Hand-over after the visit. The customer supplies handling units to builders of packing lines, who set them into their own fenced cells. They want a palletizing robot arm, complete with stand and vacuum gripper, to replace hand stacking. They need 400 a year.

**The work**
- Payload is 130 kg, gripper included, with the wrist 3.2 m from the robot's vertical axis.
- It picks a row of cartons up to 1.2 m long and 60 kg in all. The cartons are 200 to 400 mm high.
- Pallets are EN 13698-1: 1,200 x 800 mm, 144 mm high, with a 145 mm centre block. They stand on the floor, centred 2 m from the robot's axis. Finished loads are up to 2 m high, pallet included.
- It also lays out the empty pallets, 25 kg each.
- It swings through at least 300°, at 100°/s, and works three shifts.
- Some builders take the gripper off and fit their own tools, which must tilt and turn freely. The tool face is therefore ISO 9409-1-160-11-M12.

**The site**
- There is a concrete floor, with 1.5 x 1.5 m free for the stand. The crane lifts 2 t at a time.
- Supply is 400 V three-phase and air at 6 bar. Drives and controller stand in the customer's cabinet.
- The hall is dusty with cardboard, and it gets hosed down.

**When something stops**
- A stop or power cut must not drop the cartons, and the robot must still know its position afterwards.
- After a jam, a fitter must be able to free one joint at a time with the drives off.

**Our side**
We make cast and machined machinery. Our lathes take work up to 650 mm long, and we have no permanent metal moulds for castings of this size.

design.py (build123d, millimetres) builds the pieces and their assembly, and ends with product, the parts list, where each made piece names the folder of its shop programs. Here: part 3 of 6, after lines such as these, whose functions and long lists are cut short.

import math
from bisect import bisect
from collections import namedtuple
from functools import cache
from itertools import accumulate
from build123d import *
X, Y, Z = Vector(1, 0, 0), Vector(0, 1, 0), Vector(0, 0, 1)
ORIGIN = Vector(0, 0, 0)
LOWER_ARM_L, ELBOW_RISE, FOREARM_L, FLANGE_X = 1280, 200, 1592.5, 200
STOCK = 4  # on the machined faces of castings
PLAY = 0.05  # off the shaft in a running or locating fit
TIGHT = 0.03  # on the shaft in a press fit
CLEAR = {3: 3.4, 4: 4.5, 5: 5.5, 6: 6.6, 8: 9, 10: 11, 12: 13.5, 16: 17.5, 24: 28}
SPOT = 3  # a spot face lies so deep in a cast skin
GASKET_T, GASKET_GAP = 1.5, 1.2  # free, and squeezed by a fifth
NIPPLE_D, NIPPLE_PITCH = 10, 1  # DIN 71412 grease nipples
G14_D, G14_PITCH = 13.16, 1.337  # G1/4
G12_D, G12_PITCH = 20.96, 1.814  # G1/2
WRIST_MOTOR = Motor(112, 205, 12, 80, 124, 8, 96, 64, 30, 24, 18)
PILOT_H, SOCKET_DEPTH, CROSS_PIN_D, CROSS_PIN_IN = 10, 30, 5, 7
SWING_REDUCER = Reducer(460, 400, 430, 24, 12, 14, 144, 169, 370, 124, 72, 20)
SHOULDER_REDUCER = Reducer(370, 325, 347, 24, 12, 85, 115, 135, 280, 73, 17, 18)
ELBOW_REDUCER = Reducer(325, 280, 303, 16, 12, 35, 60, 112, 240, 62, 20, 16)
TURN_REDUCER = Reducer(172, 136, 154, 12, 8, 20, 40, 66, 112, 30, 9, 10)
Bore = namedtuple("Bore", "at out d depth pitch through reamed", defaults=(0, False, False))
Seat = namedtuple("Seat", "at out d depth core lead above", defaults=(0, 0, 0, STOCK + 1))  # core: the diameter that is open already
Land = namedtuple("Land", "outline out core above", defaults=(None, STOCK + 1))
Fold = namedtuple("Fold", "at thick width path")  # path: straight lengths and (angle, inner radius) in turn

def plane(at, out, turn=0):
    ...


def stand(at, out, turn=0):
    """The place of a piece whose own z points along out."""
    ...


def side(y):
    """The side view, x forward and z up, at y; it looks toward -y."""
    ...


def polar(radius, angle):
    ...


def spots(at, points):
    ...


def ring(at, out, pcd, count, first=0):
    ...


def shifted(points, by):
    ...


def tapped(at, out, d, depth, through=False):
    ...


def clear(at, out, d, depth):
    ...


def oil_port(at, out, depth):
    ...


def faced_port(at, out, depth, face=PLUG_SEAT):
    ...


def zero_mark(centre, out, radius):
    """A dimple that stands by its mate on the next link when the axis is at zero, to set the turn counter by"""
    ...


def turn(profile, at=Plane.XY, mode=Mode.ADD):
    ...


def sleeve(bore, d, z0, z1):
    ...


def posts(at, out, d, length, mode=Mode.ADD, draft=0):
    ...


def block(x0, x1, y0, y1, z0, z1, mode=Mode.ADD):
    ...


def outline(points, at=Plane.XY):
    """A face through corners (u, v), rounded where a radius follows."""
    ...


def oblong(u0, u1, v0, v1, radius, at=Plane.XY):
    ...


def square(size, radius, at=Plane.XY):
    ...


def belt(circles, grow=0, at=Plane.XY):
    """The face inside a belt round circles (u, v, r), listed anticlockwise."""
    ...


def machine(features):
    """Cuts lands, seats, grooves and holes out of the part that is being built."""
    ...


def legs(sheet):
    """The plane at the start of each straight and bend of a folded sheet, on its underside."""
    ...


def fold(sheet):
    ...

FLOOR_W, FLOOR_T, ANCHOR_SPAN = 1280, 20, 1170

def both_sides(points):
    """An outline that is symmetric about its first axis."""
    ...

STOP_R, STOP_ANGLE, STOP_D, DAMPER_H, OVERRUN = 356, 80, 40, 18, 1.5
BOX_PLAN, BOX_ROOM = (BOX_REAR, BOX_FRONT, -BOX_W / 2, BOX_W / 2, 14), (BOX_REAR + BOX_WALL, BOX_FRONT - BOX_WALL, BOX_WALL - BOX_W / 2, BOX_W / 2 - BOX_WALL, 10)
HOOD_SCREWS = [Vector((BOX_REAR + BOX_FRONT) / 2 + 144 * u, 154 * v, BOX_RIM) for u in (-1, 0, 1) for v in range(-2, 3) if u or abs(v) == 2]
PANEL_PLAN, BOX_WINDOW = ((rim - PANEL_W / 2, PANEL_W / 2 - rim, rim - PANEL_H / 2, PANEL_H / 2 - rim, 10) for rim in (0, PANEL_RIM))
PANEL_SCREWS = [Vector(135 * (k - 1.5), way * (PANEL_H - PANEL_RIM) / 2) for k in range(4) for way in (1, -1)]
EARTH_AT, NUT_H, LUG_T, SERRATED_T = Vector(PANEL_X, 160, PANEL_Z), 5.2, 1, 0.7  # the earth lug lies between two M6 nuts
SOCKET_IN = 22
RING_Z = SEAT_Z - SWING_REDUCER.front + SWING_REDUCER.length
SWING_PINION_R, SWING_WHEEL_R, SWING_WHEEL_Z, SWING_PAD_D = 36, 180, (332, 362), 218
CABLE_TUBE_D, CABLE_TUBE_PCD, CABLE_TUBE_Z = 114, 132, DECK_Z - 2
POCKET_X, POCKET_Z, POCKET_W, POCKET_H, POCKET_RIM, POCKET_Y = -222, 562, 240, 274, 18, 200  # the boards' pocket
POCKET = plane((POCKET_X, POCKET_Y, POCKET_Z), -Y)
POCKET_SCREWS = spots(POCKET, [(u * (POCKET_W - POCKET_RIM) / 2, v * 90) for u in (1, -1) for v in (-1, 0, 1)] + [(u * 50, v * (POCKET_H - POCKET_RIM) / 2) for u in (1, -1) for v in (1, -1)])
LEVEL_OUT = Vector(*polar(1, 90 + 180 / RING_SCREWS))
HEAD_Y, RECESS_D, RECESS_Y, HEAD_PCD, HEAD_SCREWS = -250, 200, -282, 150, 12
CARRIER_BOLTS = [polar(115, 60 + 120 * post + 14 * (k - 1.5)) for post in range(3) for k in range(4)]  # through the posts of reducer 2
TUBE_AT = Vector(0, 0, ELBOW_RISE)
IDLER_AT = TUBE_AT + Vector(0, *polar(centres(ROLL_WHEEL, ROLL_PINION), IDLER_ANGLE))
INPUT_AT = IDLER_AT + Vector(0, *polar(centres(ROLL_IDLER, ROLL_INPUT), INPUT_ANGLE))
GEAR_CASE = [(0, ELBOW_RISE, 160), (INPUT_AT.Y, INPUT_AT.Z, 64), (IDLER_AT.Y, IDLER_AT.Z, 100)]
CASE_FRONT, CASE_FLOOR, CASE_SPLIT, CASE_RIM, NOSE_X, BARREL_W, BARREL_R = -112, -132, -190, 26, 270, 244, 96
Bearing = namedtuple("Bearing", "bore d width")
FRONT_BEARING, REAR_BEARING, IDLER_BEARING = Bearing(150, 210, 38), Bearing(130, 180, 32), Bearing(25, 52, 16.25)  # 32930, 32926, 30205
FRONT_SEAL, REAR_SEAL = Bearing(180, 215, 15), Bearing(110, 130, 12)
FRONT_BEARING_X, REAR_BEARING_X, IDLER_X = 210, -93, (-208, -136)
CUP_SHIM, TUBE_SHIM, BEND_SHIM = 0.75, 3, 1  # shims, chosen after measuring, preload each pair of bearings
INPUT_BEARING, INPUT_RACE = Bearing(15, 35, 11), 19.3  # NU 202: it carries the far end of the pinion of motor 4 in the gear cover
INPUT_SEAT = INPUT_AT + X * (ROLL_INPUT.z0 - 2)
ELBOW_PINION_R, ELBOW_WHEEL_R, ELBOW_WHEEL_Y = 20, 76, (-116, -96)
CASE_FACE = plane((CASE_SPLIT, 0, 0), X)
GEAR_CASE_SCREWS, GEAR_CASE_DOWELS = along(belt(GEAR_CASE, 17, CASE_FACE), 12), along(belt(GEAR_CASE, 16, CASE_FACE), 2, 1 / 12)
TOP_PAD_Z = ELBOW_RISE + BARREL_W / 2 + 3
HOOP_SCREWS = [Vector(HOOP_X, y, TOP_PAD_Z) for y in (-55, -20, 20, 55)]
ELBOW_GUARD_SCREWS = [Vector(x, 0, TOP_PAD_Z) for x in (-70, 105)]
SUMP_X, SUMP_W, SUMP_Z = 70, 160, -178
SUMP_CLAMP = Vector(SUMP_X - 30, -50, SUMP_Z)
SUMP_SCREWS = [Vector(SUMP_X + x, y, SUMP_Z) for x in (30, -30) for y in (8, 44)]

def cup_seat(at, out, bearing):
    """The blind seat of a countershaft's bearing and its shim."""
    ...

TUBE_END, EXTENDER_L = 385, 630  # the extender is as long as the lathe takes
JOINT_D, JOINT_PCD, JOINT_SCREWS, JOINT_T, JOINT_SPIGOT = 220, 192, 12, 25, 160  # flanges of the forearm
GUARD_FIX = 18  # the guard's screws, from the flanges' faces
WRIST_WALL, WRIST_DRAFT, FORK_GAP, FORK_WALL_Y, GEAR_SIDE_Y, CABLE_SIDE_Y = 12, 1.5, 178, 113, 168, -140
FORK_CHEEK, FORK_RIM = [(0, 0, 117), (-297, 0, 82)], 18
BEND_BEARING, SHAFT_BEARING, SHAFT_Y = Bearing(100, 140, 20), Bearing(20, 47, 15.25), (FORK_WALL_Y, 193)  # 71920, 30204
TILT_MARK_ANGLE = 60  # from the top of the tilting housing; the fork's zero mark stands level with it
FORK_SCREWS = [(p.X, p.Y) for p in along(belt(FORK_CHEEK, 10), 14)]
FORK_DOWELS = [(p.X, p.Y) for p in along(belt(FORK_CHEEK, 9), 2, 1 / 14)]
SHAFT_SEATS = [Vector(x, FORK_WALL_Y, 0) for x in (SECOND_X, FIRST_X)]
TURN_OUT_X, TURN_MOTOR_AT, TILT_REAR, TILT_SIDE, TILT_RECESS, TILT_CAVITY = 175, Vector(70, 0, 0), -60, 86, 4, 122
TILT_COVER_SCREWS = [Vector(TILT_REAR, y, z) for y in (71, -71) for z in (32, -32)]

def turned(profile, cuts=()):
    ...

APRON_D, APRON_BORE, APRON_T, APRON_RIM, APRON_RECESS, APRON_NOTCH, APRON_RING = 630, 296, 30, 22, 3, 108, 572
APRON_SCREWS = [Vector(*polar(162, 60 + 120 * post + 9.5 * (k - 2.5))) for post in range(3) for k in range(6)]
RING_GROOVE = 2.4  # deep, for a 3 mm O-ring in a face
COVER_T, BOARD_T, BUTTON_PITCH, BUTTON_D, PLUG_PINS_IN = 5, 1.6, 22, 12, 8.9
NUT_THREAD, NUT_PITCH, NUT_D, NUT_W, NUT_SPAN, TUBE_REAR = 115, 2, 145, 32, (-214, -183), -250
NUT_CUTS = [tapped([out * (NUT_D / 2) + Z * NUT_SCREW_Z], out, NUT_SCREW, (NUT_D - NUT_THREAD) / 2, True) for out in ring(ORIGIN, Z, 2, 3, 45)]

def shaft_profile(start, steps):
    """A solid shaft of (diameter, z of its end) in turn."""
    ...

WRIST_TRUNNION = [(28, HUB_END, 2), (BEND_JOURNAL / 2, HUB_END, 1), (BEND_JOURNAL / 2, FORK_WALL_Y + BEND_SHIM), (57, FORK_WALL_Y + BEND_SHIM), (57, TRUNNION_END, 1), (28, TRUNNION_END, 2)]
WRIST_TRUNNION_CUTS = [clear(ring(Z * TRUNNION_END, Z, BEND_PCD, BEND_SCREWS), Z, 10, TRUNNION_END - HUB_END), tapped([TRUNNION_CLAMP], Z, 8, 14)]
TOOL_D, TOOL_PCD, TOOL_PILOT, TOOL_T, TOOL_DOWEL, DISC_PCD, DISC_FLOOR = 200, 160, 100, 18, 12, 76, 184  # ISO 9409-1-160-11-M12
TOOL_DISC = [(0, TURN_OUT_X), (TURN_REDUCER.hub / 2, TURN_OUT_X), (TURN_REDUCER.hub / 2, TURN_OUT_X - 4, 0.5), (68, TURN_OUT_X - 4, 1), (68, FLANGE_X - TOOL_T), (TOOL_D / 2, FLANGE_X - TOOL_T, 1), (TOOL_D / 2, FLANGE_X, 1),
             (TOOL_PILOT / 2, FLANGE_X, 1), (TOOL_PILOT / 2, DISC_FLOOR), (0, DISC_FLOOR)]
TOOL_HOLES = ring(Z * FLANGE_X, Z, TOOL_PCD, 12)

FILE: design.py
TOOL_DISC_CUTS = [tapped(TOOL_HOLES[1:], Z, 12, TOOL_T, True), Bore(TOOL_HOLES[:1], Z, TOOL_DOWEL, TOOL_T, through=True, reamed=True), clear(ring(Z * DISC_FLOOR, Z, DISC_PCD, 8), Z, 10, DISC_FLOOR - TURN_OUT_X),
                  zero_mark(Z * (FLANGE_X - TOOL_T / 2), Vector(*polar(1, TILT_MARK_ANGLE)), TOOL_D / 2)]


def make_wrist_trunnion():
    return turned(WRIST_TRUNNION, WRIST_TRUNNION_CUTS)


def make_tool_flange():
    return turned(TOOL_DISC, TOOL_DISC_CUTS)


# ---------------------------------------------------------------- cast covers
COVER_DRAFT, GEAR_COVER_T, GEAR_COVER_END, FORK_COVER_T, TILT_COVER_T = 2, 14, -242, 9, 9
REAR_SEAL_X = GEAR_COVER_END + 5
GEAR_COVER_OIL = [Vector(GEAR_COVER_END + SPOT, -20, ELBOW_RISE + way * 125) for way in (1, -1)]
GEAR_COVER_CLAMP = Vector(GEAR_COVER_END, 175, 150)
GEAR_COVER_CUTS = [
    Land(belt(GEAR_CASE, CASE_RIM + 1, CASE_FACE), X, belt(GEAR_CASE, 0, CASE_FACE)),
    *cup_seat(IDLER_AT + X * IDLER_X[0], X, IDLER_BEARING),
    Seat([INPUT_SEAT], X, INPUT_BEARING.d - TIGHT, INPUT_BEARING.width, lead=0.5),  # P7: no thrust acts on this ring
    Seat([INPUT_SEAT], X, INPUT_BEARING.d - 6, INPUT_BEARING.width + 2),
    Seat([TUBE_AT + X * (REAR_SEAL_X + REAR_SEAL.width)], X, REAR_SEAL.d, REAR_SEAL.width, REAR_SEAL.d - 12, 1),
    clear(GEAR_CASE_SCREWS, X, 8, GEAR_COVER_T),
    Bore(GEAR_CASE_DOWELS, X, 8, GEAR_COVER_T, through=True, reamed=True),
    *faced_port(GEAR_COVER_OIL, -X, 20 - SPOT),
    tapped([GEAR_COVER_CLAMP], -X, 8, 13),
]


def dished(circles, face, rim, thick, height):
    """A cover's flange and dome, hollow from its joint face."""
    extrude(belt(circles, rim, face.offset(-STOCK)), thick + STOCK, taper=COVER_DRAFT)
    loft([belt(circles, grow, face.offset(z)) for z, grow in ((thick - 1, rim - 16), (height - 7, rim - 18), (height - 2, rim - 21), (height, rim - 27))], ruled=True)
    loft([belt(circles, grow, face.offset(z)) for z, grow in ((-STOCK, rim - 23), (height - 12, rim - 25), (height - 8, rim - 29))], ruled=True, mode=Mode.SUBTRACT)


@cache
def gear_cover_casting():
    with BuildPart() as cover:
        dished([(-y, z, r) for y, z, r in reversed(GEAR_CASE)], Plane(CASE_FACE.origin, x_dir=-Y, z_dir=-X), CASE_RIM, GEAR_COVER_T, CASE_SPLIT - GEAR_COVER_END)
        posts([IDLER_AT + X * (GEAR_COVER_END + 4)], X, 80, IDLER_X[0] - GEAR_COVER_END - 4, draft=COVER_DRAFT)
        posts([INPUT_AT + X * (GEAR_COVER_END + 4)], X, 56, INPUT_SEAT.X - GEAR_COVER_END - 4, draft=COVER_DRAFT)
        posts([TUBE_AT + X * REAR_SEAL_X], X, 150, REAR_SEAL.width, draft=10)
        posts([(GEAR_COVER_END + 4, p.Y, p.Z) for p in (*GEAR_COVER_OIL, GEAR_COVER_CLAMP)], X, 36, 16, draft=5)
        posts([TUBE_AT + X * (REAR_SEAL_X + REAR_SEAL.width)], -X, REAR_SEAL.d - 12, 30, Mode.SUBTRACT, COVER_DRAFT)
    return cover.part


def make_gear_cover():
    with BuildPart() as cover:
        add(gear_cover_casting())
        machine(GEAR_COVER_CUTS)
    return cover.part


# The wrist covers lie with their joint face on z = 0.
WRIST_GEAR_COVER_H, WRIST_CABLE_COVER_H = 50, 36
WRIST_OIL = [Vector(20, way * 70, WRIST_GEAR_COVER_H - SPOT) for way in (1, -1)]
COVER_SEATS = [Vector(p.X, 0, SHAFT_Y[1] - GEAR_SIDE_Y) for p in SHAFT_SEATS]
WRIST_HOSE_CLAMP = (-135, -50)
WRIST_GUARD_SCREWS = [Vector(x, y, WRIST_CABLE_COVER_H) for x, y in ((-330, 0), (-200, 55), (-200, -55))]
WRIST_COVER_CUTS = [Land(belt(FORK_CHEEK, FORK_RIM + 1), -Z, belt(FORK_CHEEK, -6)), clear(spots(Plane.XY, FORK_SCREWS), -Z, 6, FORK_COVER_T)]
WRIST_GEAR_COVER_CUTS = [
    *WRIST_COVER_CUTS,
    *(cut for at in COVER_SEATS for cut in cup_seat(at, -Z, SHAFT_BEARING)),
    Bore([Vector(u, -v, 0) for u, v in FORK_DOWELS], -Z, 6, FORK_COVER_T, through=True, reamed=True),
    *faced_port(WRIST_OIL, Z, 18 - SPOT),
]
WRIST_CABLE_COVER_CUTS = [*WRIST_COVER_CUTS, tapped([Vector(*WRIST_HOSE_CLAMP, WRIST_CABLE_COVER_H)], Z, 12, 18, True), tapped(WRIST_GUARD_SCREWS, Z, 6, 12)]


@cache
def wrist_gear_cover_casting():
    with BuildPart() as cover:
        dished(FORK_CHEEK, Plane.XY, FORK_RIM, FORK_COVER_T, WRIST_GEAR_COVER_H)
        posts([(p.X, 0, WRIST_GEAR_COVER_H - 4) for p in COVER_SEATS], -Z, 72, WRIST_GEAR_COVER_H - 4 - COVER_SEATS[0].Z, draft=COVER_DRAFT)
        posts(shifted(WRIST_OIL, Z * (SPOT - 4)), -Z, 36, 14, draft=5)
    return cover.part


@cache
def wrist_cable_cover_casting():
    with BuildPart() as cover:
        dished(FORK_CHEEK, Plane.XY, FORK_RIM, FORK_COVER_T, WRIST_CABLE_COVER_H)
        posts([(*WRIST_HOSE_CLAMP, WRIST_CABLE_COVER_H - 4)], -Z, 36, 14, draft=5)
        posts(shifted(WRIST_GUARD_SCREWS, Z * -4), -Z, 18, 15, draft=5)
    return cover.part


def make_wrist_gear_cover():
    with BuildPart() as cover:
        add(wrist_gear_cover_casting())
        machine(WRIST_GEAR_COVER_CUTS)
    return cover.part


def make_wrist_cable_cover():
    with BuildPart() as cover:
        add(wrist_cable_cover_casting())
        machine(WRIST_CABLE_COVER_CUTS)
    return cover.part


TILT_COVER_H, TILT_COVER_PLAN = 88, (-80, 80, -76, 76, 34)
TILT_COVER_CUTS = [Land(square(166, 30), -Z, square(TILT_CAVITY - 4, 30)), clear([Vector(p.Y, p.Z, 0) for p in TILT_COVER_SCREWS], -Z, 6, TILT_COVER_T)]


@cache
def tilt_cover_casting():
    with BuildPart() as cover:
        extrude(oblong(*TILT_COVER_PLAN, Plane.XY.offset(-STOCK)), TILT_COVER_T + STOCK, taper=COVER_DRAFT)
        extrude(square(TILT_CAVITY + 8, 36, Plane.XY.offset(TILT_COVER_T - 1)), TILT_COVER_H - TILT_COVER_T + 1, taper=COVER_DRAFT)
        fillet(cover.edges().group_by(Axis.Z)[-1], 10)
        extrude(square(TILT_CAVITY - 4, 30, Plane.XY.offset(-STOCK)), TILT_COVER_H + STOCK - 8, taper=COVER_DRAFT, mode=Mode.SUBTRACT)
    return cover.part


def make_tilt_cover():
    with BuildPart() as cover:
        add(tilt_cover_casting())
        machine(TILT_COVER_CUTS)
    return cover.part


# ---------------------------------------------------------------- gaskets of the service covers
def gasket(outside, opening, screws_):
    with BuildPart() as sheet:
        extrude(outside, GASKET_T, dir=Z)
        extrude(opening, GASKET_T, dir=Z, mode=Mode.SUBTRACT)
        posts(screws_, Z, CLEAR[6], GASKET_T, Mode.SUBTRACT)
    return sheet.part


def make_hood_gasket():
    return gasket(oblong(*BOX_PLAN), oblong(*BOX_ROOM), spots(Plane.XY, HOOD_SCREWS))


def make_connector_plate_gasket():
    return gasket(oblong(*PANEL_PLAN), oblong(*BOX_WINDOW), PANEL_SCREWS)


def make_board_cover_gasket():
    u, v = POCKET_W / 2, POCKET_H / 2
    return gasket(oblong(-u, u, -v, v, 25), oblong(POCKET_RIM - u, u - POCKET_RIM, POCKET_RIM - v, v - POCKET_RIM, 14), [POCKET.to_local_coords(p) for p in POCKET_SCREWS])


def make_wrist_cover_gasket():
    return gasket(belt(FORK_CHEEK, FORK_RIM), belt(FORK_CHEEK), spots(Plane.XY, FORK_SCREWS))


def make_tilt_cover_gasket():
    return gasket(oblong(*TILT_COVER_PLAN), square(TILT_CAVITY, 30), TILT_COVER_CUTS[1].at)


# ---------------------------------------------------------------- sheet and bar on the upper arm
GUARD_FROM, GUARD_TO, GUARD_T, GUARD_LIP, GUARD_ARC, GUARD_R = 285, 1125, 1.5, 18, 87.2, 2  # the lips of the two shells meet
GUARD_GAP = (JOINT_D / 2 + GUARD_R + GUARD_T) * math.cos(math.radians(GUARD_ARC)) - GUARD_R - GUARD_T - GUARD_R * math.sin(math.radians(GUARD_ARC))
GUARD_EDGE = (JOINT_D / 2 + GUARD_R + GUARD_T) * math.sin(math.radians(GUARD_ARC)) + GUARD_R * math.cos(math.radians(GUARD_ARC)) + GUARD_LIP
GUARD = Fold(Plane(((GUARD_FROM + GUARD_TO) / 2, GUARD_EDGE, GUARD_GAP + GUARD_T), x_dir=-Y, z_dir=-Z), GUARD_T, GUARD_TO - GUARD_FROM,
             [GUARD_LIP, (-GUARD_ARC, GUARD_R), GUARD_R, (2 * GUARD_ARC, JOINT_D / 2), GUARD_R, (-GUARD_ARC, GUARD_R), GUARD_LIP])
GUARD_SCREWS = [Vector(TUBE_END + EXTENDER_L * k / 2, way * (GUARD_EDGE - 8), GUARD_GAP + GUARD_T) for k in range(3) for way in (1, -1)]
GUARD_CROWN = [Vector(x, 0, JOINT_D / 2 + GUARD_T) for x in (TUBE_END - GUARD_FIX, TUBE_END + EXTENDER_L + GUARD_FIX)]
# two more sheets keep the hose package off the paint of elbow housing and wrist
BARREL_BEND = (-90, BARREL_R + TOP_PAD_Z - ELBOW_RISE - BARREL_W / 2)
ELBOW_GUARD = Fold(Plane((18, ELBOW_RISE - TOP_PAD_Z, TOP_PAD_Z - BARREL_BEND[1] - GUARD_LIP), x_dir=Z, z_dir=-Y), GUARD_T, 230, [GUARD_LIP, BARREL_BEND, BARREL_W - 2 * BARREL_R, BARREL_BEND, GUARD_LIP])
WRIST_GUARD = Fold(Plane((-285, 100, WRIST_CABLE_COVER_H), x_dir=-Y, z_dir=Z), GUARD_T, 230, [190, (-90, 40), 120])
HOOP_W, HOOP_H, HOOP_BAR, HOOP_T = 350, 190, 50, 5
HOOP_FLAT, HOOP_R = HOOP_W - HOOP_H, HOOP_H / 2 - HOOP_T
HOOP = Fold(Plane((0, 1, 0), x_dir=Y, z_dir=Z), HOOP_T, HOOP_BAR, [HOOP_FLAT / 2 - 1, (180, HOOP_R), HOOP_FLAT, (180, HOOP_R), HOOP_FLAT / 2 - 1])  # a closed ring: both ends are screwed down
CABLE_BRACKET = Fold(Plane((SUMP_X, -10, SUMP_Z - 4), x_dir=Y, z_dir=Z), 4, 140, [85, (-90, 5), 72, (90, 5), 260, (90, 5), 70])
BRACKET_CLAMP = Vector(SUMP_CLAMP.X, 250, legs(CABLE_BRACKET)[4].origin.Z)
# The stay lies under two screws of reducer 6, and holds the gripper's lines between axes 5 and 6.
STAY_T, STAY_R, STAY_ANGLE = 8, 126, -90  # square to the fork's cheek, which it clears at both ends of the bend
STAY_SCREWS = [Vector(*polar(TURN_REDUCER.pcd / 2, way * 180 / TURN_REDUCER.count)) for way in (1, -1)]
STAY_CUTS = [tapped([Vector(STAY_R, 0, STAY_T)], Z, 8, STAY_T, True), clear(shifted(STAY_SCREWS, Z * STAY_T), Z, 8, STAY_T)]


def make_forearm_guard():
    with BuildPart() as guard:
        fold(GUARD)
        machine([clear(GUARD_SCREWS + GUARD_CROWN, Z, 6, GUARD_T)])
    return guard.part


def make_elbow_guard():
    with BuildPart() as guard:
        fold(ELBOW_GUARD)
        posts(ELBOW_GUARD_SCREWS, Z, CLEAR[6], GUARD_T, Mode.SUBTRACT)
    return guard.part


def make_wrist_guard():
    with BuildPart() as guard:
        fold(WRIST_GUARD)
        posts(WRIST_GUARD_SCREWS, Z, CLEAR[6], GUARD_T, Mode.SUBTRACT)
    return guard.part


def make_hose_hoop():
    with BuildPart() as hoop:
        fold(HOOP)
        posts([(0, p.Y, 0) for p in HOOP_SCREWS], Z, CLEAR[6], HOOP_T, Mode.SUBTRACT)
    return hoop.part


def make_hose_stay():
    with BuildPart() as stay:
        extrude(outline(both_sides([(55, 32), (TURN_REDUCER.d / 2, 32, 10), (TURN_REDUCER.d / 2, 12, 4), (STAY_R + 12, 12, 10)])), STAY_T, dir=Z)
        posts([ORIGIN], Z, TURN_REDUCER.pilot + 2, STAY_T, Mode.SUBTRACT)
        machine(STAY_CUTS)
    return stay.part


def make_cable_bracket():
    with BuildPart() as bracket:
        fold(CABLE_BRACKET)
        posts([*SUMP_SCREWS, BRACKET_CLAMP + Z * CABLE_BRACKET.thick], -Z, CLEAR[8], CABLE_BRACKET.thick, Mode.SUBTRACT)
    return bracket.part


# ---------------------------------------------------------------- gripper: z = 0 on the tool flange, x along the rails
ADAPTER_H, ADAPTER_D, ADAPTER_PCD, ADAPTER_BORE = 70, 130, 100, 60
GRIP_PLATE_L, GRIP_PLATE_T, SIDE_T = 600, 20, 8
RAIL_L, RAIL_W, RAIL_H, RAIL_PITCH, RAIL_TOP, CHANNEL_D, CHANNEL_Z = 1380, 64, 55, 105, -271, 19, -35
GRIP_W = 2 * RAIL_PITCH + RAIL_W
CUPS, CUP_PITCH, CUP_D, CUP_H = 21, 65, 50, 59
RAIL_Y = [RAIL_PITCH * k for k in (-1, 0, 1)]
CUP_X = [CUP_PITCH * (k - (CUPS - 1) / 2) for k in range(CUPS)]
BAR_X, BAR_W, BAR_H, BAR_HOLES, EJECTOR_X, SWITCH_X = (-490, -300, 300, 490), 50, 25, 30, -195, 20
HOOK_PIVOT, HOOK_LEVER, HOOK_STROKE, HOOK_R, HOOK_REST, HOOK_SHAFT_D, HOOK_HOLES = (540, -200), 76, 50, 262, -30, 20, 11
HOOK_BUSH, TOE_T, TOE_W = Bearing(HOOK_SHAFT_D, 23, SIDE_T), 15, 100  # each toe reaches 30 under the deck of a 1200 pallet
TOE_GAP, TOE_L = 185, 48  # two toes straddle the 145 centre block of an EN 13698-1 pallet
HOOK_SPAN = GRIP_W + 2 * SIDE_T + 4
PIVOT_D, PIVOT_THREAD, PIVOT_L, EYE_ROOM = 8, 11, 40, 16.5  # ISO 7379, through the plate
LEVER_PIVOT_L = PIVOT_L - (HOOK_SPAN - GRIP_W) / 2
RAM_PIVOT, RAM_EYES, RAM_Y = 126, 197, EYE_ROOM / 2 - GRIP_W / 2 - PIVOT_L
RAM_AT = (HOOK_PIVOT[0] - HOOK_STROKE / 2 - RAM_EYES, HOOK_PIVOT[1] + HOOK_LEVER)

TOE = plane((*polar(HOOK_R, HOOK_REST), 0), Z, 36)  # level when the hook is down
VALVE_AT, FILTER_AT = Vector(140, 0, -ADAPTER_H - GRIP_PLATE_T), Vector(285, -GRIP_W / 2 - SIDE_T, -168)
VALVE_SCREWS = [Vector(VALVE_AT.X, y, -ADAPTER_H) for y in (40, -40)]
GRIP_CLAMP_R, GRIP_CLAMP_ANGLE = 84, -120  # the hose package's last clamp stands beside the adapter, and its lines go down through a slot
GRIP_CLAMP, GRIP_SLOT = Vector(*polar(GRIP_CLAMP_R, GRIP_CLAMP_ANGLE)), [(-4, -90, 22), (36, -103, 18)]
GRIP_DOWELS = ring(ORIGIN, Z, ADAPTER_PCD, 3, 90)[:2]  # between adapter and plate
PLATE_EDGE_X = (-260, -90, 90, 260)
ADAPTER = [(ADAPTER_BORE / 2, -ADAPTER_H, 1), (ADAPTER_D / 2, -ADAPTER_H, 1), (ADAPTER_D / 2, -TOOL_T), (TOOL_D / 2, -TOOL_T, 1), (TOOL_D / 2, 0, 1),
           ((TOOL_PILOT - PLAY) / 2, 0), ((TOOL_PILOT - PLAY) / 2, 5, 1), (ADAPTER_BORE / 2, 5, 1)]
ADAPTER_CUTS = [clear(ring(ORIGIN, Z, TOOL_PCD, 6, 30), Z, 12, TOOL_T), Bore(ring(ORIGIN, Z, TOOL_PCD, 1), Z, TOOL_DOWEL + 0.1, TOOL_T, through=True, reamed=True), tapped(ring(Z * -ADAPTER_H, Z, ADAPTER_PCD, 6), -Z, 12, 24),
                Bore(shifted(GRIP_DOWELS, Z * -ADAPTER_H), -Z, 10, 14, reamed=True)]
GRIP_PLATE_CUTS = [tapped([Vector(x, out.Y * GRIP_W / 2, -GRIP_PLATE_T / 2) for x in PLATE_EDGE_X], out, 8, 20) for out in (Y, -Y)]
GRIP_PLATE_HOLES = [clear(ring(ORIGIN, Z, ADAPTER_PCD, 6), Z, 12, GRIP_PLATE_T), clear(shifted(VALVE_SCREWS, Z * ADAPTER_H), Z, 6, GRIP_PLATE_T),
                    Bore(GRIP_DOWELS, Z, 10, GRIP_PLATE_T, through=True, reamed=True), tapped([GRIP_CLAMP], Z, 8, GRIP_PLATE_T, True)]
SIDE_SCREWS = [(x, -ADAPTER_H - GRIP_PLATE_T / 2) for x in PLATE_EDGE_X] + [(x + way * BAR_HOLES / 2, RAIL_TOP + BAR_H / 2) for x in BAR_X for way in (1, -1)]
FILTER_SCREWS = [(FILTER_AT.X + way * 16, FILTER_AT.Z + 10) for way in (1, -1)]
SIDE_PLATE = [(300, -ADAPTER_H, 10), (348, -112, 15), (400, -228, 10), (505, -168, 20), (574, -168, 25), (574, -228, 10), (662, -240, 8), (662, RAIL_TOP, 4), (250, RAIL_TOP, 6), (190, -122, 20)]
SIDE_PLATE_CUTS = [Bore([Vector(way * HOOK_PIVOT[0], HOOK_PIVOT[1], SIDE_T) for way in (1, -1)], Z, HOOK_BUSH.d, SIDE_T, through=True, reamed=True),
                   Bore([Vector(way * RAM_AT[0], RAM_AT[1], SIDE_T) for way in (1, -1)], Z, PIVOT_D, SIDE_T, through=True, reamed=True),
                   tapped([Vector(x, z, SIDE_T) for x, z in FILTER_SCREWS], Z, 6, SIDE_T, True)]
CROSS_BAR_CUTS = [clear([Vector(0, y, BAR_H) for y in RAIL_Y], Z, 8, BAR_H), *(tapped(ring(out * (GRIP_W / 2) + Z * (BAR_H / 2), out, BAR_HOLES, 2), out, 8, 20) for out in (Y, -Y))]
RAIL_CUTS = [Bore([Vector(x, 0, -RAIL_H) for x in CUP_X], -Z, G14_D, 16, G14_PITCH, True), Bore([X * EJECTOR_X, X * SWITCH_X], Z, G14_D, 30, G14_PITCH, True),
             tapped([X * x for x in BAR_X], Z, 8, 17), *(Bore([out * (RAIL_L / 2) + Z * CHANNEL_Z], out, G12_D, 17, G12_PITCH) for out in (X, -X))]
HOOK_SHAFT = shaft_profile(-HOOK_SPAN / 2, [(HOOK_SHAFT_D - PLAY, HOOK_SPAN / 2)])
HOOK_SHAFT_CUTS = [tapped(ring(out * (HOOK_SPAN / 2), out, HOOK_HOLES, 2), out, 5, 14) for out in (Z, -Z)]
HOOK_ARM_CUTS = [Bore([Vector(-HOOK_STROKE / 2, HOOK_LEVER, SIDE_T / 2)], Z, PIVOT_D, SIDE_T, through=True, reamed=True), clear(ring(Z * (SIDE_T / 2), Z, HOOK_HOLES, 2), Z, 5, SIDE_T),
                 clear(spots(TOE.offset(SIDE_T / 2), [(way * BAR_HOLES / 2, 0) for way in (1, -1)]), Z, 6, SIDE_T)]
TOE_BAR_CUTS = [tapped(ring(out * (HOOK_SPAN / 2), out, BAR_HOLES, 2), out, 6, 14) for out in (Z, -Z)]
CARTON_GUIDE = Fold(Plane((0, 0, BAR_H / 2), x_dir=-Z, z_dir=Y), 3, 220, [102, (90, 4), 110])  # its flat foot lies 30 above the cups' lips, beyond their stroke, and steadies a wide carton


def make_gripper_adapter():
    return turned(ADAPTER, ADAPTER_CUTS)


def make_gripper_plate():
    with BuildPart() as plate:
        block(-GRIP_PLATE_L / 2, GRIP_PLATE_L / 2, -GRIP_W / 2, GRIP_W / 2, -GRIP_PLATE_T, 0)
        posts(ADAPTER_CUTS[0].at, -Z, 22, GRIP_PLATE_T, Mode.SUBTRACT)  # the tool flange's screws and their key pass here
        extrude(belt(GRIP_SLOT), GRIP_PLATE_T, dir=-Z, mode=Mode.SUBTRACT)
        machine(GRIP_PLATE_CUTS + GRIP_PLATE_HOLES)
    return plate.part


def make_side_plate():
    with BuildPart() as plate:
        extrude(outline(SIDE_PLATE + [(-p[0], *p[1:]) for p in reversed(SIDE_PLATE)]), SIDE_T, dir=Z)
        posts(spots(Plane.XY, SIDE_SCREWS), Z, CLEAR[8], SIDE_T, Mode.SUBTRACT)
        machine(SIDE_PLATE_CUTS)
    return plate.part


def make_cross_bar():
    with BuildPart() as bar:
        block(-BAR_W / 2, BAR_W / 2, -GRIP_W / 2, GRIP_W / 2, 0, BAR_H)
        machine(CROSS_BAR_CUTS)
    return bar.part


def rail_section():
    with BuildSketch() as profile:
        add(oblong(-RAIL_W / 2, RAIL_W / 2, -RAIL_H, 0, 3))
        for way in (1, -1):
            add(oblong(*sorted((way * 14, way * (RAIL_W / 2 - 4))), 5 - RAIL_H, -5, 3), mode=Mode.SUBTRACT)
        with Locations((0, CHANNEL_Z)):
            Circle(CHANNEL_D / 2, mode=Mode.SUBTRACT)  # the vacuum channel
    return profile.face()


def make_vacuum_rail():
    with BuildPart() as rail:
        extrude(Plane.YZ * rail_section(), RAIL_L / 2, both=True)
        machine(RAIL_CUTS)
    return rail.part


def make_hook_shaft():
    return turned(HOOK_SHAFT, HOOK_SHAFT_CUTS)


def make_hook_arm():
    with BuildPart() as arm:
        with BuildSketch():
            add(belt([(0, 0, 24), (-HOOK_STROKE / 2, HOOK_LEVER, 13)]))
            add(belt([(0, 0, 22), (TOE.origin.X, TOE.origin.Y, 16)]))
            add(oblong(-BAR_W / 2 - 3, BAR_W / 2 + 3, -19, 19, 8, TOE))
        extrude(amount=SIDE_T / 2, both=True)
        machine(HOOK_ARM_CUTS)
    return arm.part


def toe_blank():
    back, tip = BAR_W / 2, BAR_W / 2 - TOE_W
    return outline(both_sides([(back, HOOK_SPAN / 2), (tip, HOOK_SPAN / 2, 10), (tip, TOE_GAP / 2, 10), (tip + TOE_L, TOE_GAP / 2, 10)]))


def make_toe_bar():
    with BuildPart() as bar:
        extrude(Plane.XZ * toe_blank(), TOE_T / 2, both=True)
        machine(TOE_BAR_CUTS)
    return bar.part


def make_carton_guide():
    with BuildPart() as guide:
        fold(CARTON_GUIDE)
        posts(ring(ORIGIN, Y, BAR_HOLES, 2), Y, CLEAR[8], CARTON_GUIDE.thick, Mode.SUBTRACT)
    return guide.part


# ---------------------------------------------------------------- bought: servo motors, z from the flange's face into the motor
def motor_sockets(motor):
    """Mouths of the power and the resolver socket, which look along +x."""
    if motor is WRIST_MOTOR:
        return [Vector(motor.side / 2, way * 9, TURN_MOTOR_AT.X) for way in (1, -1)]
    return [Vector(motor.side / 2 + 16, way * 24, 0.9 * motor.length) for way in (1, -1)]


def ring_groove(d, z):
    turn(sleeve(d - 5, d + 1, z - 2, z + 2), mode=Mode.SUBTRACT)


def make_motor_housing(motor):
    flats, long = motor.side - 4, motor.length
    with BuildPart() as housing:
        extrude(square(motor.side, motor.flange + 1), motor.flange)
        with BuildSketch():
            RegularPolygon(flats / 2, 8, major_radius=False, rotation=22.5)
        extrude(amount=long)
        chamfer(housing.edges().group_by(Axis.Z)[-1], 4)
        if motor is not WRIST_MOTOR:
            with BuildSketch(Plane.XY.offset(0.12 * long)):  # cooling grooves
                with PolarLocations(flats / 2, 4), GridLocations(1, flats / 11, 1, 4):
                    Rectangle(8, 6)
            extrude(amount=0.62 * long, mode=Mode.SUBTRACT)
            for mouth, d in zip(motor_sockets(motor), (24, 18)):
                posts([mouth], -X, d, 20)
        else:
            block(flats / 2 - 1, motor.side / 2, -17, 17, TURN_MOTOR_AT.X - 10, TURN_MOTOR_AT.X + 10)
        turn([(0, -PILOT_H), ((motor.pilot - PLAY) / 2, -PILOT_H, 1), ((motor.pilot - PLAY) / 2, 0), (0, 0)])
        ring_groove(motor.pilot, -5)
        shaft, bearing, stator = motor.shaft / 2 + 0.1, motor.shaft, motor.stator / 2
        turn([(0, -PILOT_H), (shaft, -PILOT_H), (shaft, 0.04 * long), (bearing, 0.04 * long), (bearing, 0.1 * long), (stator, 0.1 * long), (stator, 0.68 * long), (bearing, 0.68 * long), (bearing, 0.74 * long),
              (stator, 0.74 * long), (stator, long - 6), (0, long - 6)], mode=Mode.SUBTRACT)
        posts(ring(ORIGIN, Z, motor.pcd, 4, 45), Z, CLEAR[motor.screw], motor.flange, Mode.SUBTRACT)
    return housing.part


def make_motor_stator(motor):
    bore, out, long = motor.gap / 2 + 0.5, motor.stator / 2, motor.length
    return turned([(bore + 4, 0.11 * long, 3), (out - 4, 0.11 * long, 3), (out - 4, 0.17 * long), (out, 0.17 * long), (out, 0.61 * long), (out - 4, 0.61 * long), (out - 4, 0.67 * long, 3),
                   (bore + 4, 0.67 * long, 3), (bore + 4, 0.61 * long), (bore, 0.61 * long), (bore, 0.17 * long), (bore + 4, 0.17 * long)])


def make_motor_rotor(motor):
    long = motor.length
    return turned(shaft_profile(-motor.nose, [(motor.shaft - PLAY, 0.17 * long), (motor.gap - 1, 0.61 * long), (motor.shaft - PLAY, 0.87 * long), (16, long - 9)]),
                  [Bore([Z * -motor.nose], -Z, motor.socket, SOCKET_DEPTH), Bore([(motor.shaft / 2, 0, CROSS_PIN_IN - motor.nose)], X, CROSS_PIN_D, motor.shaft, through=True)])


def make_motor_bearing(motor):
    return turned([(r, z, 1) for r, z in sleeve(motor.shaft, 2 * motor.shaft, 0, 0.06 * motor.length)])


def make_motor_brake(motor):
    return turned(sleeve(motor.shaft + 0.4, 0.85 * motor.stator, 0.74 * motor.length, 0.86 * motor.length))


def make_motor_resolver(motor):
    return turned(sleeve(16.6, 52, 0.89 * motor.length, motor.length - 6))


# ---------------------------------------------------------------- bought: cycloidal reducers, z from the output face toward the motor, in reducer 1 from its foot
CENTRE_GEAR_BORE = {SWING_REDUCER: 126, ELBOW_REDUCER: 20}
RING_SEALS = {SWING_REDUCER: [SWING_REDUCER.front - 5], SHOULDER_REDUCER: [SHOULDER_REDUCER.back + 8], ELBOW_REDUCER: [ELBOW_REDUCER.back + 8], TURN_REDUCER: [TURN_REDUCER.back + 8]}
CASE_CUTS = {unit: [clear(ring(Z * unit.back, Z, unit.pcd, unit.count), Z, unit.screw, unit.back - unit.front)] for unit in (SHOULDER_REDUCER, ELBOW_REDUCER, TURN_REDUCER)}
SWING_DRAIN = LEVEL_OUT * (SWING_REDUCER.d / 2 - 0.5) + Z * 46  # at the foot of the oil room
CARRIER_STEP = SWING_REDUCER.length - APRON_RIM + APRON_RECESS  # the output face of reducer 1
HUB_RING = 260  # the O-ring in the output face of reducer 2, outside its screws
CASE_CUTS[SWING_REDUCER] = [tapped(ring(Z * SWING_REDUCER.front, Z, SWING_REDUCER.pcd, SWING_REDUCER.count), -Z, SWING_REDUCER.screw, 27), Seat([SWING_DRAIN + LEVEL_OUT], LEVEL_OUT, 24, 1), oil_port([SWING_DRAIN], LEVEL_OUT, 34)]
CARRIER_CUTS = {
    SWING_REDUCER: [tapped(shifted(APRON_SCREWS, Z * CARRIER_STEP), Z, 16, 27)],
    SHOULDER_REDUCER: [clear(spots(Plane.XY, CARRIER_BOLTS), -Z, 16, SHOULDER_REDUCER.length)],
    ELBOW_REDUCER: [tapped(ring(ORIGIN, Z, HEAD_PCD, HEAD_SCREWS, 15), -Z, 16, 26), Bore([Z * ELBOW_REDUCER.length], Z, CENTRE_GEAR_BORE[ELBOW_REDUCER], 24)],
    TURN_REDUCER: [tapped(ring(ORIGIN, Z, DISC_PCD, 8), -Z, 10, 18.5, True)],
}


def make_reducer_case(unit):
    pilot, lip, race, pins, long = (unit.pilot - PLAY) / 2, (unit.hub + PLAY) / 2, 0.53 * unit.hub, 0.516 * unit.hub, unit.length
    start, end = min(10, unit.front - 10), unit.back if unit is SWING_REDUCER else long
    with BuildPart() as case:
        turn([(lip, start), (pilot, start, 1), (pilot, unit.front), (unit.d / 2, unit.front, 1), (unit.d / 2, unit.back, 1), *[(pilot, unit.back), (pilot, end, 1)] * (end > unit.back), (lip, end),
              (lip, 0.82 * long), (race, 0.82 * long), (race, 0.7 * long), (pins, 0.7 * long), (pins, 0.34 * long), (race, 0.34 * long), (race, 0.22 * long), (lip, 0.22 * long)])
        posts(ring(Z * 0.34 * long, Z, 2 * pins, 30, 6), Z, 0.018 * unit.hub, 0.36 * long)
        for z in RING_SEALS[unit]:
            ring_groove(unit.pilot, z)
        machine(CASE_CUTS[unit])
    return case.part


def carrier_posts(unit, width, z):
    with BuildSketch(Plane.XY.offset(z)) as sketch:
        for post in range(3):
            SlotArc(Edge.make_circle(0.41 * unit.hub, start_angle=120 * post + 39, end_angle=120 * post + 81), width * unit.hub)
    return sketch.sketch


def make_reducer_carrier(unit):
    rim, race, long = (unit.hub - PLAY) / 2, 0.47 * unit.hub, unit.length
    with BuildPart() as carrier:
        turn([(0, 0), (rim, 0, 1), (rim, 0.22 * long), (race, 0.22 * long), (race, 0.34 * long), (0, 0.34 * long)])
        extrude(carrier_posts(unit, 0.1, 0.34 * long), 0.36 * long, dir=Z)
        turn([(0, 0.7 * long), (race, 0.7 * long), (race, 0.82 * long), (rim, 0.82 * long), (rim, long), (0, long)])
        if unit is SWING_REDUCER:
            turn(sleeve(APRON_BORE - 6, unit.hub + 1, CARRIER_STEP, long), mode=Mode.SUBTRACT)
            posts([Z * long], Z, CENTRE_GEAR_BORE[unit] - PLAY, SWING_WHEEL_Z[1] - RING_Z)
            top, hollow = long + SWING_WHEEL_Z[1] - RING_Z, CABLE_TUBE_D / 2
            turn([(0, 0), (hollow, 0), (hollow, top - 3), (hollow + 1, top), (0, top)], mode=Mode.SUBTRACT)
        if unit is SHOULDER_REDUCER:
            turn(sleeve(HUB_RING - 1, HUB_RING + 7, 0, RING_GROOVE), mode=Mode.SUBTRACT)
        if unit is ELBOW_REDUCER:
            posts([Z * (long - 24)], Z, CENTRE_GEAR_BORE[unit] + 9, 5.1, Mode.SUBTRACT)
        posts(ring(Z * 0.31 * long, Z, 2 * unit.crank, 3), Z, 0.1 * unit.hub, long, Mode.SUBTRACT)
        machine(CARRIER_CUTS[unit])
    return carrier.part


def make_reducer_bearing(unit):
    return turned([(r, z, 0.5) for r, z in sleeve(0.94 * unit.hub + PLAY, 1.06 * unit.hub, 0, 0.12 * unit.length)])


def make_reducer_disc(unit):
    lobes = 29
    with BuildPart() as wheel:
        with BuildSketch():
            with BuildLine():
                Spline(*[polar(unit.hub * (0.497 + 0.008 * (-1) ** k), 180 * k / lobes) for k in range(2 * lobes)], periodic=True)
            make_face()
            Circle(0.18 * unit.hub, mode=Mode.SUBTRACT)
            with PolarLocations(unit.crank, 3):
                Circle(0.05 * unit.hub, mode=Mode.SUBTRACT)
        extrude(amount=0.16 * unit.length)
        extrude(carrier_posts(unit, 0.12, 0), unit.length, dir=Z, mode=Mode.SUBTRACT)
    return wheel.part


def make_reducer_crank(unit):
    return turned(shaft_profile(0.31 * unit.length, [(0.1 * unit.hub, unit.length + 2), (2 * (unit.crank - unit.sun) - 0.6, unit.length + 2 + unit.planet_w)]))


def make_swing_centre_gear():
    low, high = (z - RING_Z + SWING_REDUCER.length for z in SWING_WHEEL_Z)
    bore, start = CENTRE_GEAR_BORE[SWING_REDUCER] / 2, SWING_REDUCER.length + 0.1
    return turned([(bore, start), (SWING_REDUCER.sun, start), (SWING_REDUCER.sun, low), (SWING_WHEEL_R - 0.3, low), (SWING_WHEEL_R - 0.3, high), (bore, high)])


def make_elbow_centre_gear():
    low, high = (y - HEAD_Y for y in ELBOW_WHEEL_Y)
    bore, face = CENTRE_GEAR_BORE[ELBOW_REDUCER], ELBOW_REDUCER.length
    return turned(shaft_profile(face - 23, [(bore + 8, face - 19), (bore - PLAY, face + 0.1), (2 * ELBOW_REDUCER.sun, low), (2 * ELBOW_WHEEL_R - 0.6, high)]))


def make_reducer_pinion(motor, radius, z0, z1, *journal):
    """Drawn at its pitch circle, in the motor's frame."""
    return turned(shaft_profile(z0, [(2 * radius, z1), *journal, (motor.socket + 6, -motor.nose), (motor.socket + TIGHT, SOCKET_DEPTH - motor.nose - 1)]),
                  [Bore([(motor.socket / 2, 0, CROSS_PIN_IN - motor.nose)], X, CROSS_PIN_D, motor.socket, through=True)])


# ---------------------------------------------------------------- bought: standard parts
CAP_HEAD = {4: (7, 3), 5: (8.5, 4), 6: (10, 5), 8: (13, 6), 10: (16, 8), 12: (18, 10), 16: (24, 14)}  # head, key
WASHER_T = 4


def hexagon(flats, z0, z1, mode=Mode.ADD):
    extrude(outline([polar(flats / math.sqrt(3), 60 * k) for k in range(6)], Plane.XY.offset(z0)), z1 - z0, dir=Z, mode=mode)


@cache
def make_screw(d, length):
    """ISO 4762; the M24 bolts are ISO 4017."""
    with BuildPart() as screw:
        turn([(0, -length), (d / 2, -length, 0.6), (d / 2, 0), (0, 0)])
        if d in CAP_HEAD:
            turn([(0, 0), (CAP_HEAD[d][0] / 2, 0), (CAP_HEAD[d][0] / 2, d, d / 10), (0, d)])
            hexagon(CAP_HEAD[d][1], 0.45 * d, d, Mode.SUBTRACT)
        else:
            hexagon(1.5 * d, 0, 15)
    return screw.part


def make_nut(d, flats, high):
    with BuildPart() as nut:
        hexagon(flats, 0, high)
        posts([ORIGIN], Z, d, high, Mode.SUBTRACT)
    return nut.part


def make_insert_nut():
    """ISO 7040, M6."""
    with BuildPart() as nut:
        hexagon(10, 0, NUT_H)
        turn([(0, NUT_H), (4.7, NUT_H), (4, 7), (0, 7)])
        posts([ORIGIN], Z, 6, 7, Mode.SUBTRACT)
    return nut.part


def make_roll_pin(length):
    return turned(sleeve(CROSS_PIN_D - 2, CROSS_PIN_D, 0, length))  # its slot is closed in the hole


def make_serrated_washer():
    return turned(sleeve(6.4, 11, 0, SERRATED_T))  # pressed flat


def make_washer():
    return turned(sleeve(25, 44, 0, WASHER_T))


def make_floor_anchor():
    """With its nut and washer, down to the floor."""
    with BuildPart() as anchor:
        turn([(0, -FLOOR_T), (12, -FLOOR_T), (12, 0), (22, 0), (22, WASHER_T), (12, WASHER_T), (12, 30, 2), (0, 30)])
        hexagon(36, WASHER_T, 23)
    return anchor.part


def make_lock_nut():
    with BuildPart() as nut:
        turn([(NUT_THREAD / 2, 0), (NUT_D / 2, 0, 3), (NUT_D / 2, NUT_W, 1), (NUT_THREAD / 2, NUT_W)])
        with PolarLocations(NUT_D / 2, 4):
            Box(10, 12, 3 * NUT_W, mode=Mode.SUBTRACT)
        machine(NUT_CUTS)
    return nut.part


def make_set_screw(d, length):
    """Its tip stands on z = 0."""
    with BuildPart() as screw:
        turn([(0, 0), (d / 2, 0, 1.5), (d / 2, length, 0.6), (0, length)])
        hexagon(d / 2, length - 4, length, Mode.SUBTRACT)
    return screw.part


SHIMS = {"Tube shim": Bearing(REAR_BEARING.bore, 160, TUBE_SHIM), "Bend shim": Bearing(BEND_BEARING.bore, 120, BEND_SHIM),
         "Idler shim": Bearing(42, IDLER_BEARING.d, CUP_SHIM), "Shaft shim": Bearing(37, SHAFT_BEARING.d, CUP_SHIM)}


def make_shim(shim):
    return turned(sleeve(shim.bore + 0.2, shim.d - 0.2, 0, shim.width))


def make_grease_nipple():
    with BuildPart() as nipple:
        turn([(0, -5.5), (NIPPLE_D / 2, -5.5, 0.6), (NIPPLE_D / 2, 0), (2.5, 0), (2.5, 7), (3.25, 8), (3.25, 9), (2, 10.5), (0, 10.5)])
        hexagon(11, 0, 3)
    return nipple.part


def make_pin(d, length):
    return turned([(0, 0), (d / 2, 0, d / 10), (d / 2, length, d / 10), (0, length)])


def make_key(key):
    with BuildPart() as piece:
        extrude(belt([(way * (key.length - key.w) / 2, 0, key.w / 2) for way in (1, -1)]), key.h)
    return piece.part


def key_place(key):
    return Plane((key.shaft / 2 - key.depth, 0, key.z), x_dir=Z, z_dir=X).location


def make_o_ring(seat):
    with BuildPart() as seal:
        Torus(seat / 2 - 1, 1.5)
    return seal.part


def make_outer_ring(bearing):
    """Its thick side lies on z = 0."""
    out, high, wide = bearing.d / 2, (bearing.d - bearing.bore) / 2, bearing.width
    return turned([(out - 0.36 * high, 0), (out, 0, 0.5), (out, 0.82 * wide), (out - 0.155 * high, 0.82 * wide)])


def make_inner_ring(bearing):
    """With its cage of rollers or balls."""
    bore, high, wide = bearing.bore / 2, (bearing.d - bearing.bore) / 2, bearing.width
    return turned([(bore, 0, 0.5), (bore + 0.25 * high, 0), (bore + 0.3 * high, 0.12 * wide), (bore + 0.67 * high - PLAY / 2, 0.12 * wide), (bore + 0.84 * high - PLAY / 2, 0.8 * wide),
                   (bore + 0.45 * high, 0.88 * wide), (bore + 0.45 * high, wide), (bore, wide, 0.5)])


def make_plain_ring(bore, d, width):
    return turned([(r, z, 1) for r, z in sleeve(bore, d, 0, width)])


def make_shaft_seal(seal):
    lip, out, wide = seal.bore / 2, seal.d / 2, seal.width
    return turned([(lip + 2, 0), (out, 0, 0.5), (out, wide, 0.5), (out - 2, wide), (out - 2, 3), (lip + 4, 3), (lip + 3, wide - 2), (lip + 1, wide - 2), (lip - 0.3, wide - 4)])


def make_bush(bush, collar=0):
    rim = [(bush.d / 2 + 4, 0), (bush.d / 2 + 4, collar)] * bool(collar)
    return turned([(bush.bore / 2, -bush.width), (bush.d / 2, -bush.width, 0.5), (bush.d / 2, 0), *rim, (bush.bore / 2, collar, 0.3)])


def make_plug(d, length, collar):
    with BuildPart() as plug:
        turn([(0, -length), (d / 2, -length, 1), (d / 2, 0), (collar / 2, 0), (collar / 2, 3, 0.5), (0, 3)])
        hexagon(round(d / 2), -4.5, 3, Mode.SUBTRACT)
    return plug.part


def make_damper():
    return turned([(0, -14), (5, -14, 1), (5, 0), (18, 0), (18, DAMPER_H, 4), (0, DAMPER_H)])


def make_standoff(length):
    with BuildPart() as standoff:
        hexagon(7, -length, 0)
        posts([ORIGIN], Z, 4, COVER_T)
        posts([Z * -length], Z, 4, 9, Mode.SUBTRACT)
    return standoff.part


def make_button_cap():
    return turned([(0, -COVER_T - 7.5), (3, -COVER_T - 7.5), (3, -COVER_T - 1), (BUTTON_D / 2 + 0.75, -COVER_T), (BUTTON_D / 2 + 0.75, 0), (8.5, 0), (8.5, 4, 2), (0, 4)])


# ---------------------------------------------------------------- bought: clamps, sockets and pneumatics
Clamp = namedtuple("Clamp", "bore d width high stud length")  # the hose runs along x, the stud points to -z
HOSE_CLAMP, TALL_CLAMP, WRIST_CLAMP = Clamp(66, 90, 40, 52, 12, 16), Clamp(66, 90, 40, 90, 12, 16), Clamp(84, 116, 44, 86, 12, 16)
TRUNK_CLAMP, BRANCH_CLAMP, TUBE_CLAMP, SLIM_CLAMP = Clamp(25, 42, 22, 30, 8, 11), Clamp(18, 32, 18, 24, 8, 11), Clamp(14, 28, 18, 24, 8, 11), Clamp(10, 22, 14, 20, 8, 11)
DECK_CLAMP, BUS_CLAMP = Clamp(28, 46, 24, 33, 8, 11), Clamp(5, 18, 14, 18, 8, 11)
TRUMPET_CLAMP, TRUMPET_R, TRUMPET_ANGLE, TRUMPET_WALL = Clamp(18, 32, 18, 34, 8, 11), 52, 42, 3  # the hose bends round its flares where it leaves the stay
ELBOW_BEND, ELBOW_HIGH, ELBOW_LONG, ELBOW_BORE = 75, 195, 115, 48
PROTECTOR_D, WEAR_RING_D, PROTECTOR_IN, WEAR_RINGS = 56, 72, 25, ((100, 140), (175, 215))
GROMMET_L = 14


def make_clamp(clamp):
    with BuildPart() as piece:
        turn([(r, z, 1.5) if r else (r, z) for r, z in sleeve(0, clamp.d, -clamp.width / 2, clamp.width / 2)], plane(Z * clamp.high, X))
        posts([ORIGIN], Z, clamp.width - 4 if clamp.stud > 8 else 13, clamp.high)
        turn([(0, -clamp.length), (clamp.stud / 2, -clamp.length, 0.8), (clamp.stud / 2, 0), (0, 0)])
        posts([(-clamp.width, 0, clamp.high)], X, clamp.bore, 2 * clamp.width, Mode.SUBTRACT)
    return piece.part


def make_trumpet_clamp():
    middle = Vector(TRUMPET_CLAMP.bore / 2 + 1 + TRUMPET_R, TRUMPET_CLAMP.width / 2 - 2)
    with BuildPart() as piece:
        for out in (X, -X):
            with BuildSketch(Plane(Z * TRUMPET_CLAMP.high, x_dir=Z, z_dir=Z.cross(out))):
                SlotArc(Edge.make_circle(TRUMPET_R - TRUMPET_WALL / 2, Plane(middle), 180 - TRUMPET_ANGLE, 180), TRUMPET_WALL)
            revolve(axis=Axis(Z * TRUMPET_CLAMP.high, X))
        add(make_clamp(TRUMPET_CLAMP))
    return piece.part


def make_hose_elbow():
    """Its spigot stands in the wrist's clamp; the hose comes in from -x."""
    with BuildPart() as elbow:
        with BuildLine(Plane.XZ):
            FilletPolyline((0, -40), (0, ELBOW_HIGH), (-ELBOW_LONG, ELBOW_HIGH), radius=ELBOW_BEND)
        with BuildSketch(Plane.XY.offset(-40)):
            Circle(WRIST_CLAMP.bore / 2)
            Circle(ELBOW_BORE / 2, mode=Mode.SUBTRACT)
        sweep()
        posts([(-ELBOW_LONG, 0, ELBOW_HIGH)], X, PROTECTOR_D, PROTECTOR_IN, Mode.SUBTRACT)
    return elbow.part


def make_hose_protector():
    """A rubber sleeve with two wear rings; its end is pushed into the hose elbow."""
    bore, out, end = ELBOW_BORE / 2 + 0.5, PROTECTOR_D / 2 + 0.2, WEAR_RINGS[-1][1] + 5
    wear = [p for z0, z1 in WEAR_RINGS for p in ((out, z0), (WEAR_RING_D / 2, z0, 4), (WEAR_RING_D / 2, z1, 4), (out, z1))]
    return turned([(bore, -PROTECTOR_IN), (out, -PROTECTOR_IN, 1), *wear, (out, end), (bore, end)])


def make_grommet(grommet):
    bore, out = grommet.bore / 2, grommet.d / 2
    return turned([(bore, -GROMMET_L, 3), (out + 1, -GROMMET_L, 2), (out + 1, 0), (out + 4, 0), (out + 4, 3), (bore, 3, 2)])


def make_socket(d):
    """A bulkhead socket: its collar lies outside on z = 0, and a nut holds it from behind."""
    return turned([(0, -SOCKET_IN), (d / 2, -SOCKET_IN, 1), (d / 2, 0), (d / 2 + 5, 0), (d / 2 + 5, 4), (d / 2 + 1, 4), (d / 2 + 1, 26, 1), (d / 2 - 2, 26), (d / 2 - 2, 8), (0, 8)])


VALVE_CUTS = [tapped([Vector(0, p.Y, 0) for p in VALVE_SCREWS], Z, 6, 12)]


def make_valve_terminal():
    with BuildPart() as terminal:
        block(-60, 60, -65, 65, -62, 0)
        for k in range(5):
            block(-50, 50, 24 * k - 58, 24 * k - 38, -92, -62)
        machine(VALVE_CUTS)
    return terminal.part


def make_ejector():
    with BuildPart() as ejector:
        block(-25, 45, -15, 15, 0, 52)
        posts([(-25, 0, 18)], -X, 24, 45)  # silencer
        posts([ORIGIN], -Z, G14_D, 10)
        posts([Z * -10], Z, 8, 28, Mode.SUBTRACT)
        posts([(-70, 0, 18)], X, 5, 115, Mode.SUBTRACT)
    return ejector.part


SWITCH_SOCKET = Vector(10, 0, 26)


def make_vacuum_switch():
    with BuildPart() as switch:
        block(-10, SWITCH_SOCKET.X, -10, 10, 0, 38)
        posts([ORIGIN], -Z, G14_D, 10)
        posts([Z * -10], Z, 4, 16, Mode.SUBTRACT)
    return switch.part


def make_air_filter():
    """Its back lies on y = 0."""
    with BuildPart() as unit:
        block(-24, 24, -48, 0, -18, 18)
        turn([(0, -80), (20, -80, 8), (20, -18), (0, -18)], Plane((0, -26, 0)))
        posts([(x - FILTER_AT.X, 0, z - FILTER_AT.Z) for x, z in FILTER_SCREWS], -Y, CLEAR[6], 48, Mode.SUBTRACT)
    return unit.part


def make_suction_cup():
    folds = [(8.5, -6), (8.5, -14), (23, -22), (23, -24), (14, -31), (23, -39), (23, -41), (14, -49), (CUP_D / 2, -CUP_H)]
    return turned([(3, 9.5), (G14_D / 2, 9.5), (G14_D / 2, 0), (9.5, 0), (9.5, -6), *folds, *[(r - 3, z) for r, z in folds[:0:-1]], (3, -14)])


RAM_PORTS = (20, RAM_PIVOT - 8)


def make_air_cylinder_body():
    """z runs from the rear pivot, which lies along y, to the rod."""
    with BuildPart() as barrel_:
        turn([(0, 12), (15, 12, 1), (15, 29), (13.3, 29), (13.3, RAM_PIVOT - 17), (15, RAM_PIVOT - 17), (15, RAM_PIVOT, 1), (11, RAM_PIVOT), (11, RAM_PIVOT + 22, 1), (5.05, RAM_PIVOT + 22),
              (5.05, RAM_PIVOT - 17), (12.5, RAM_PIVOT - 17), (12.5, 29), (0, 29)])
        extrude(belt([(0, 0, 12), (0, 8, 12)], at=side(0)), 8, both=True)
        posts([Y * -8], Y, 8, 16, Mode.SUBTRACT)
    return barrel_.part


def make_air_cylinder_rod():
    with BuildPart() as rod:
        turn(shaft_profile(29, [(24.9, RAM_PIVOT - 17 - HOOK_STROKE), (10, RAM_EYES - 43), (15, RAM_EYES - 8)]))
        posts([(0, -8, RAM_EYES)], Y, 26, 16)
        posts([(0, -8, RAM_EYES)], Y, 8, 16, Mode.SUBTRACT)
    return rod.part


def make_spacer(pivot):
    return turned(sleeve(PIVOT_D + 0.2, 15, SIDE_T, pivot - EYE_ROOM))


def make_shoulder_screw(length):
    """ISO 7379, 8 on M6; its shoulder stands on z = 0."""
    with BuildPart() as screw:
        turn([(0, -PIVOT_THREAD), (3, -PIVOT_THREAD, 0.6), (3, 0), ((PIVOT_D - PLAY) / 2, 0), ((PIVOT_D - PLAY) / 2, length), (6.5, length), (6.5, length + 5.5, 0.5), (0, length + 5.5)])
        hexagon(4, length + 2, length + 6, Mode.SUBTRACT)
    return screw.part


# ---------------------------------------------------------------- where the pieces stand
def on(frame, points, out, lift=0, turned=0):
    return [frame * stand(Vector(p) + out * lift, out, turned) for p in points]


def in_holes(frame, bore, far_side=False):
    """Places of the screws that pass through a set of holes."""
    return on(frame, bore.at, -bore.out, bore.depth) if far_side else on(frame, bore.at, bore.out)


def stacked(places, *heights):
    return [at * Pos(0, 0, z) for at in places for z in heights]
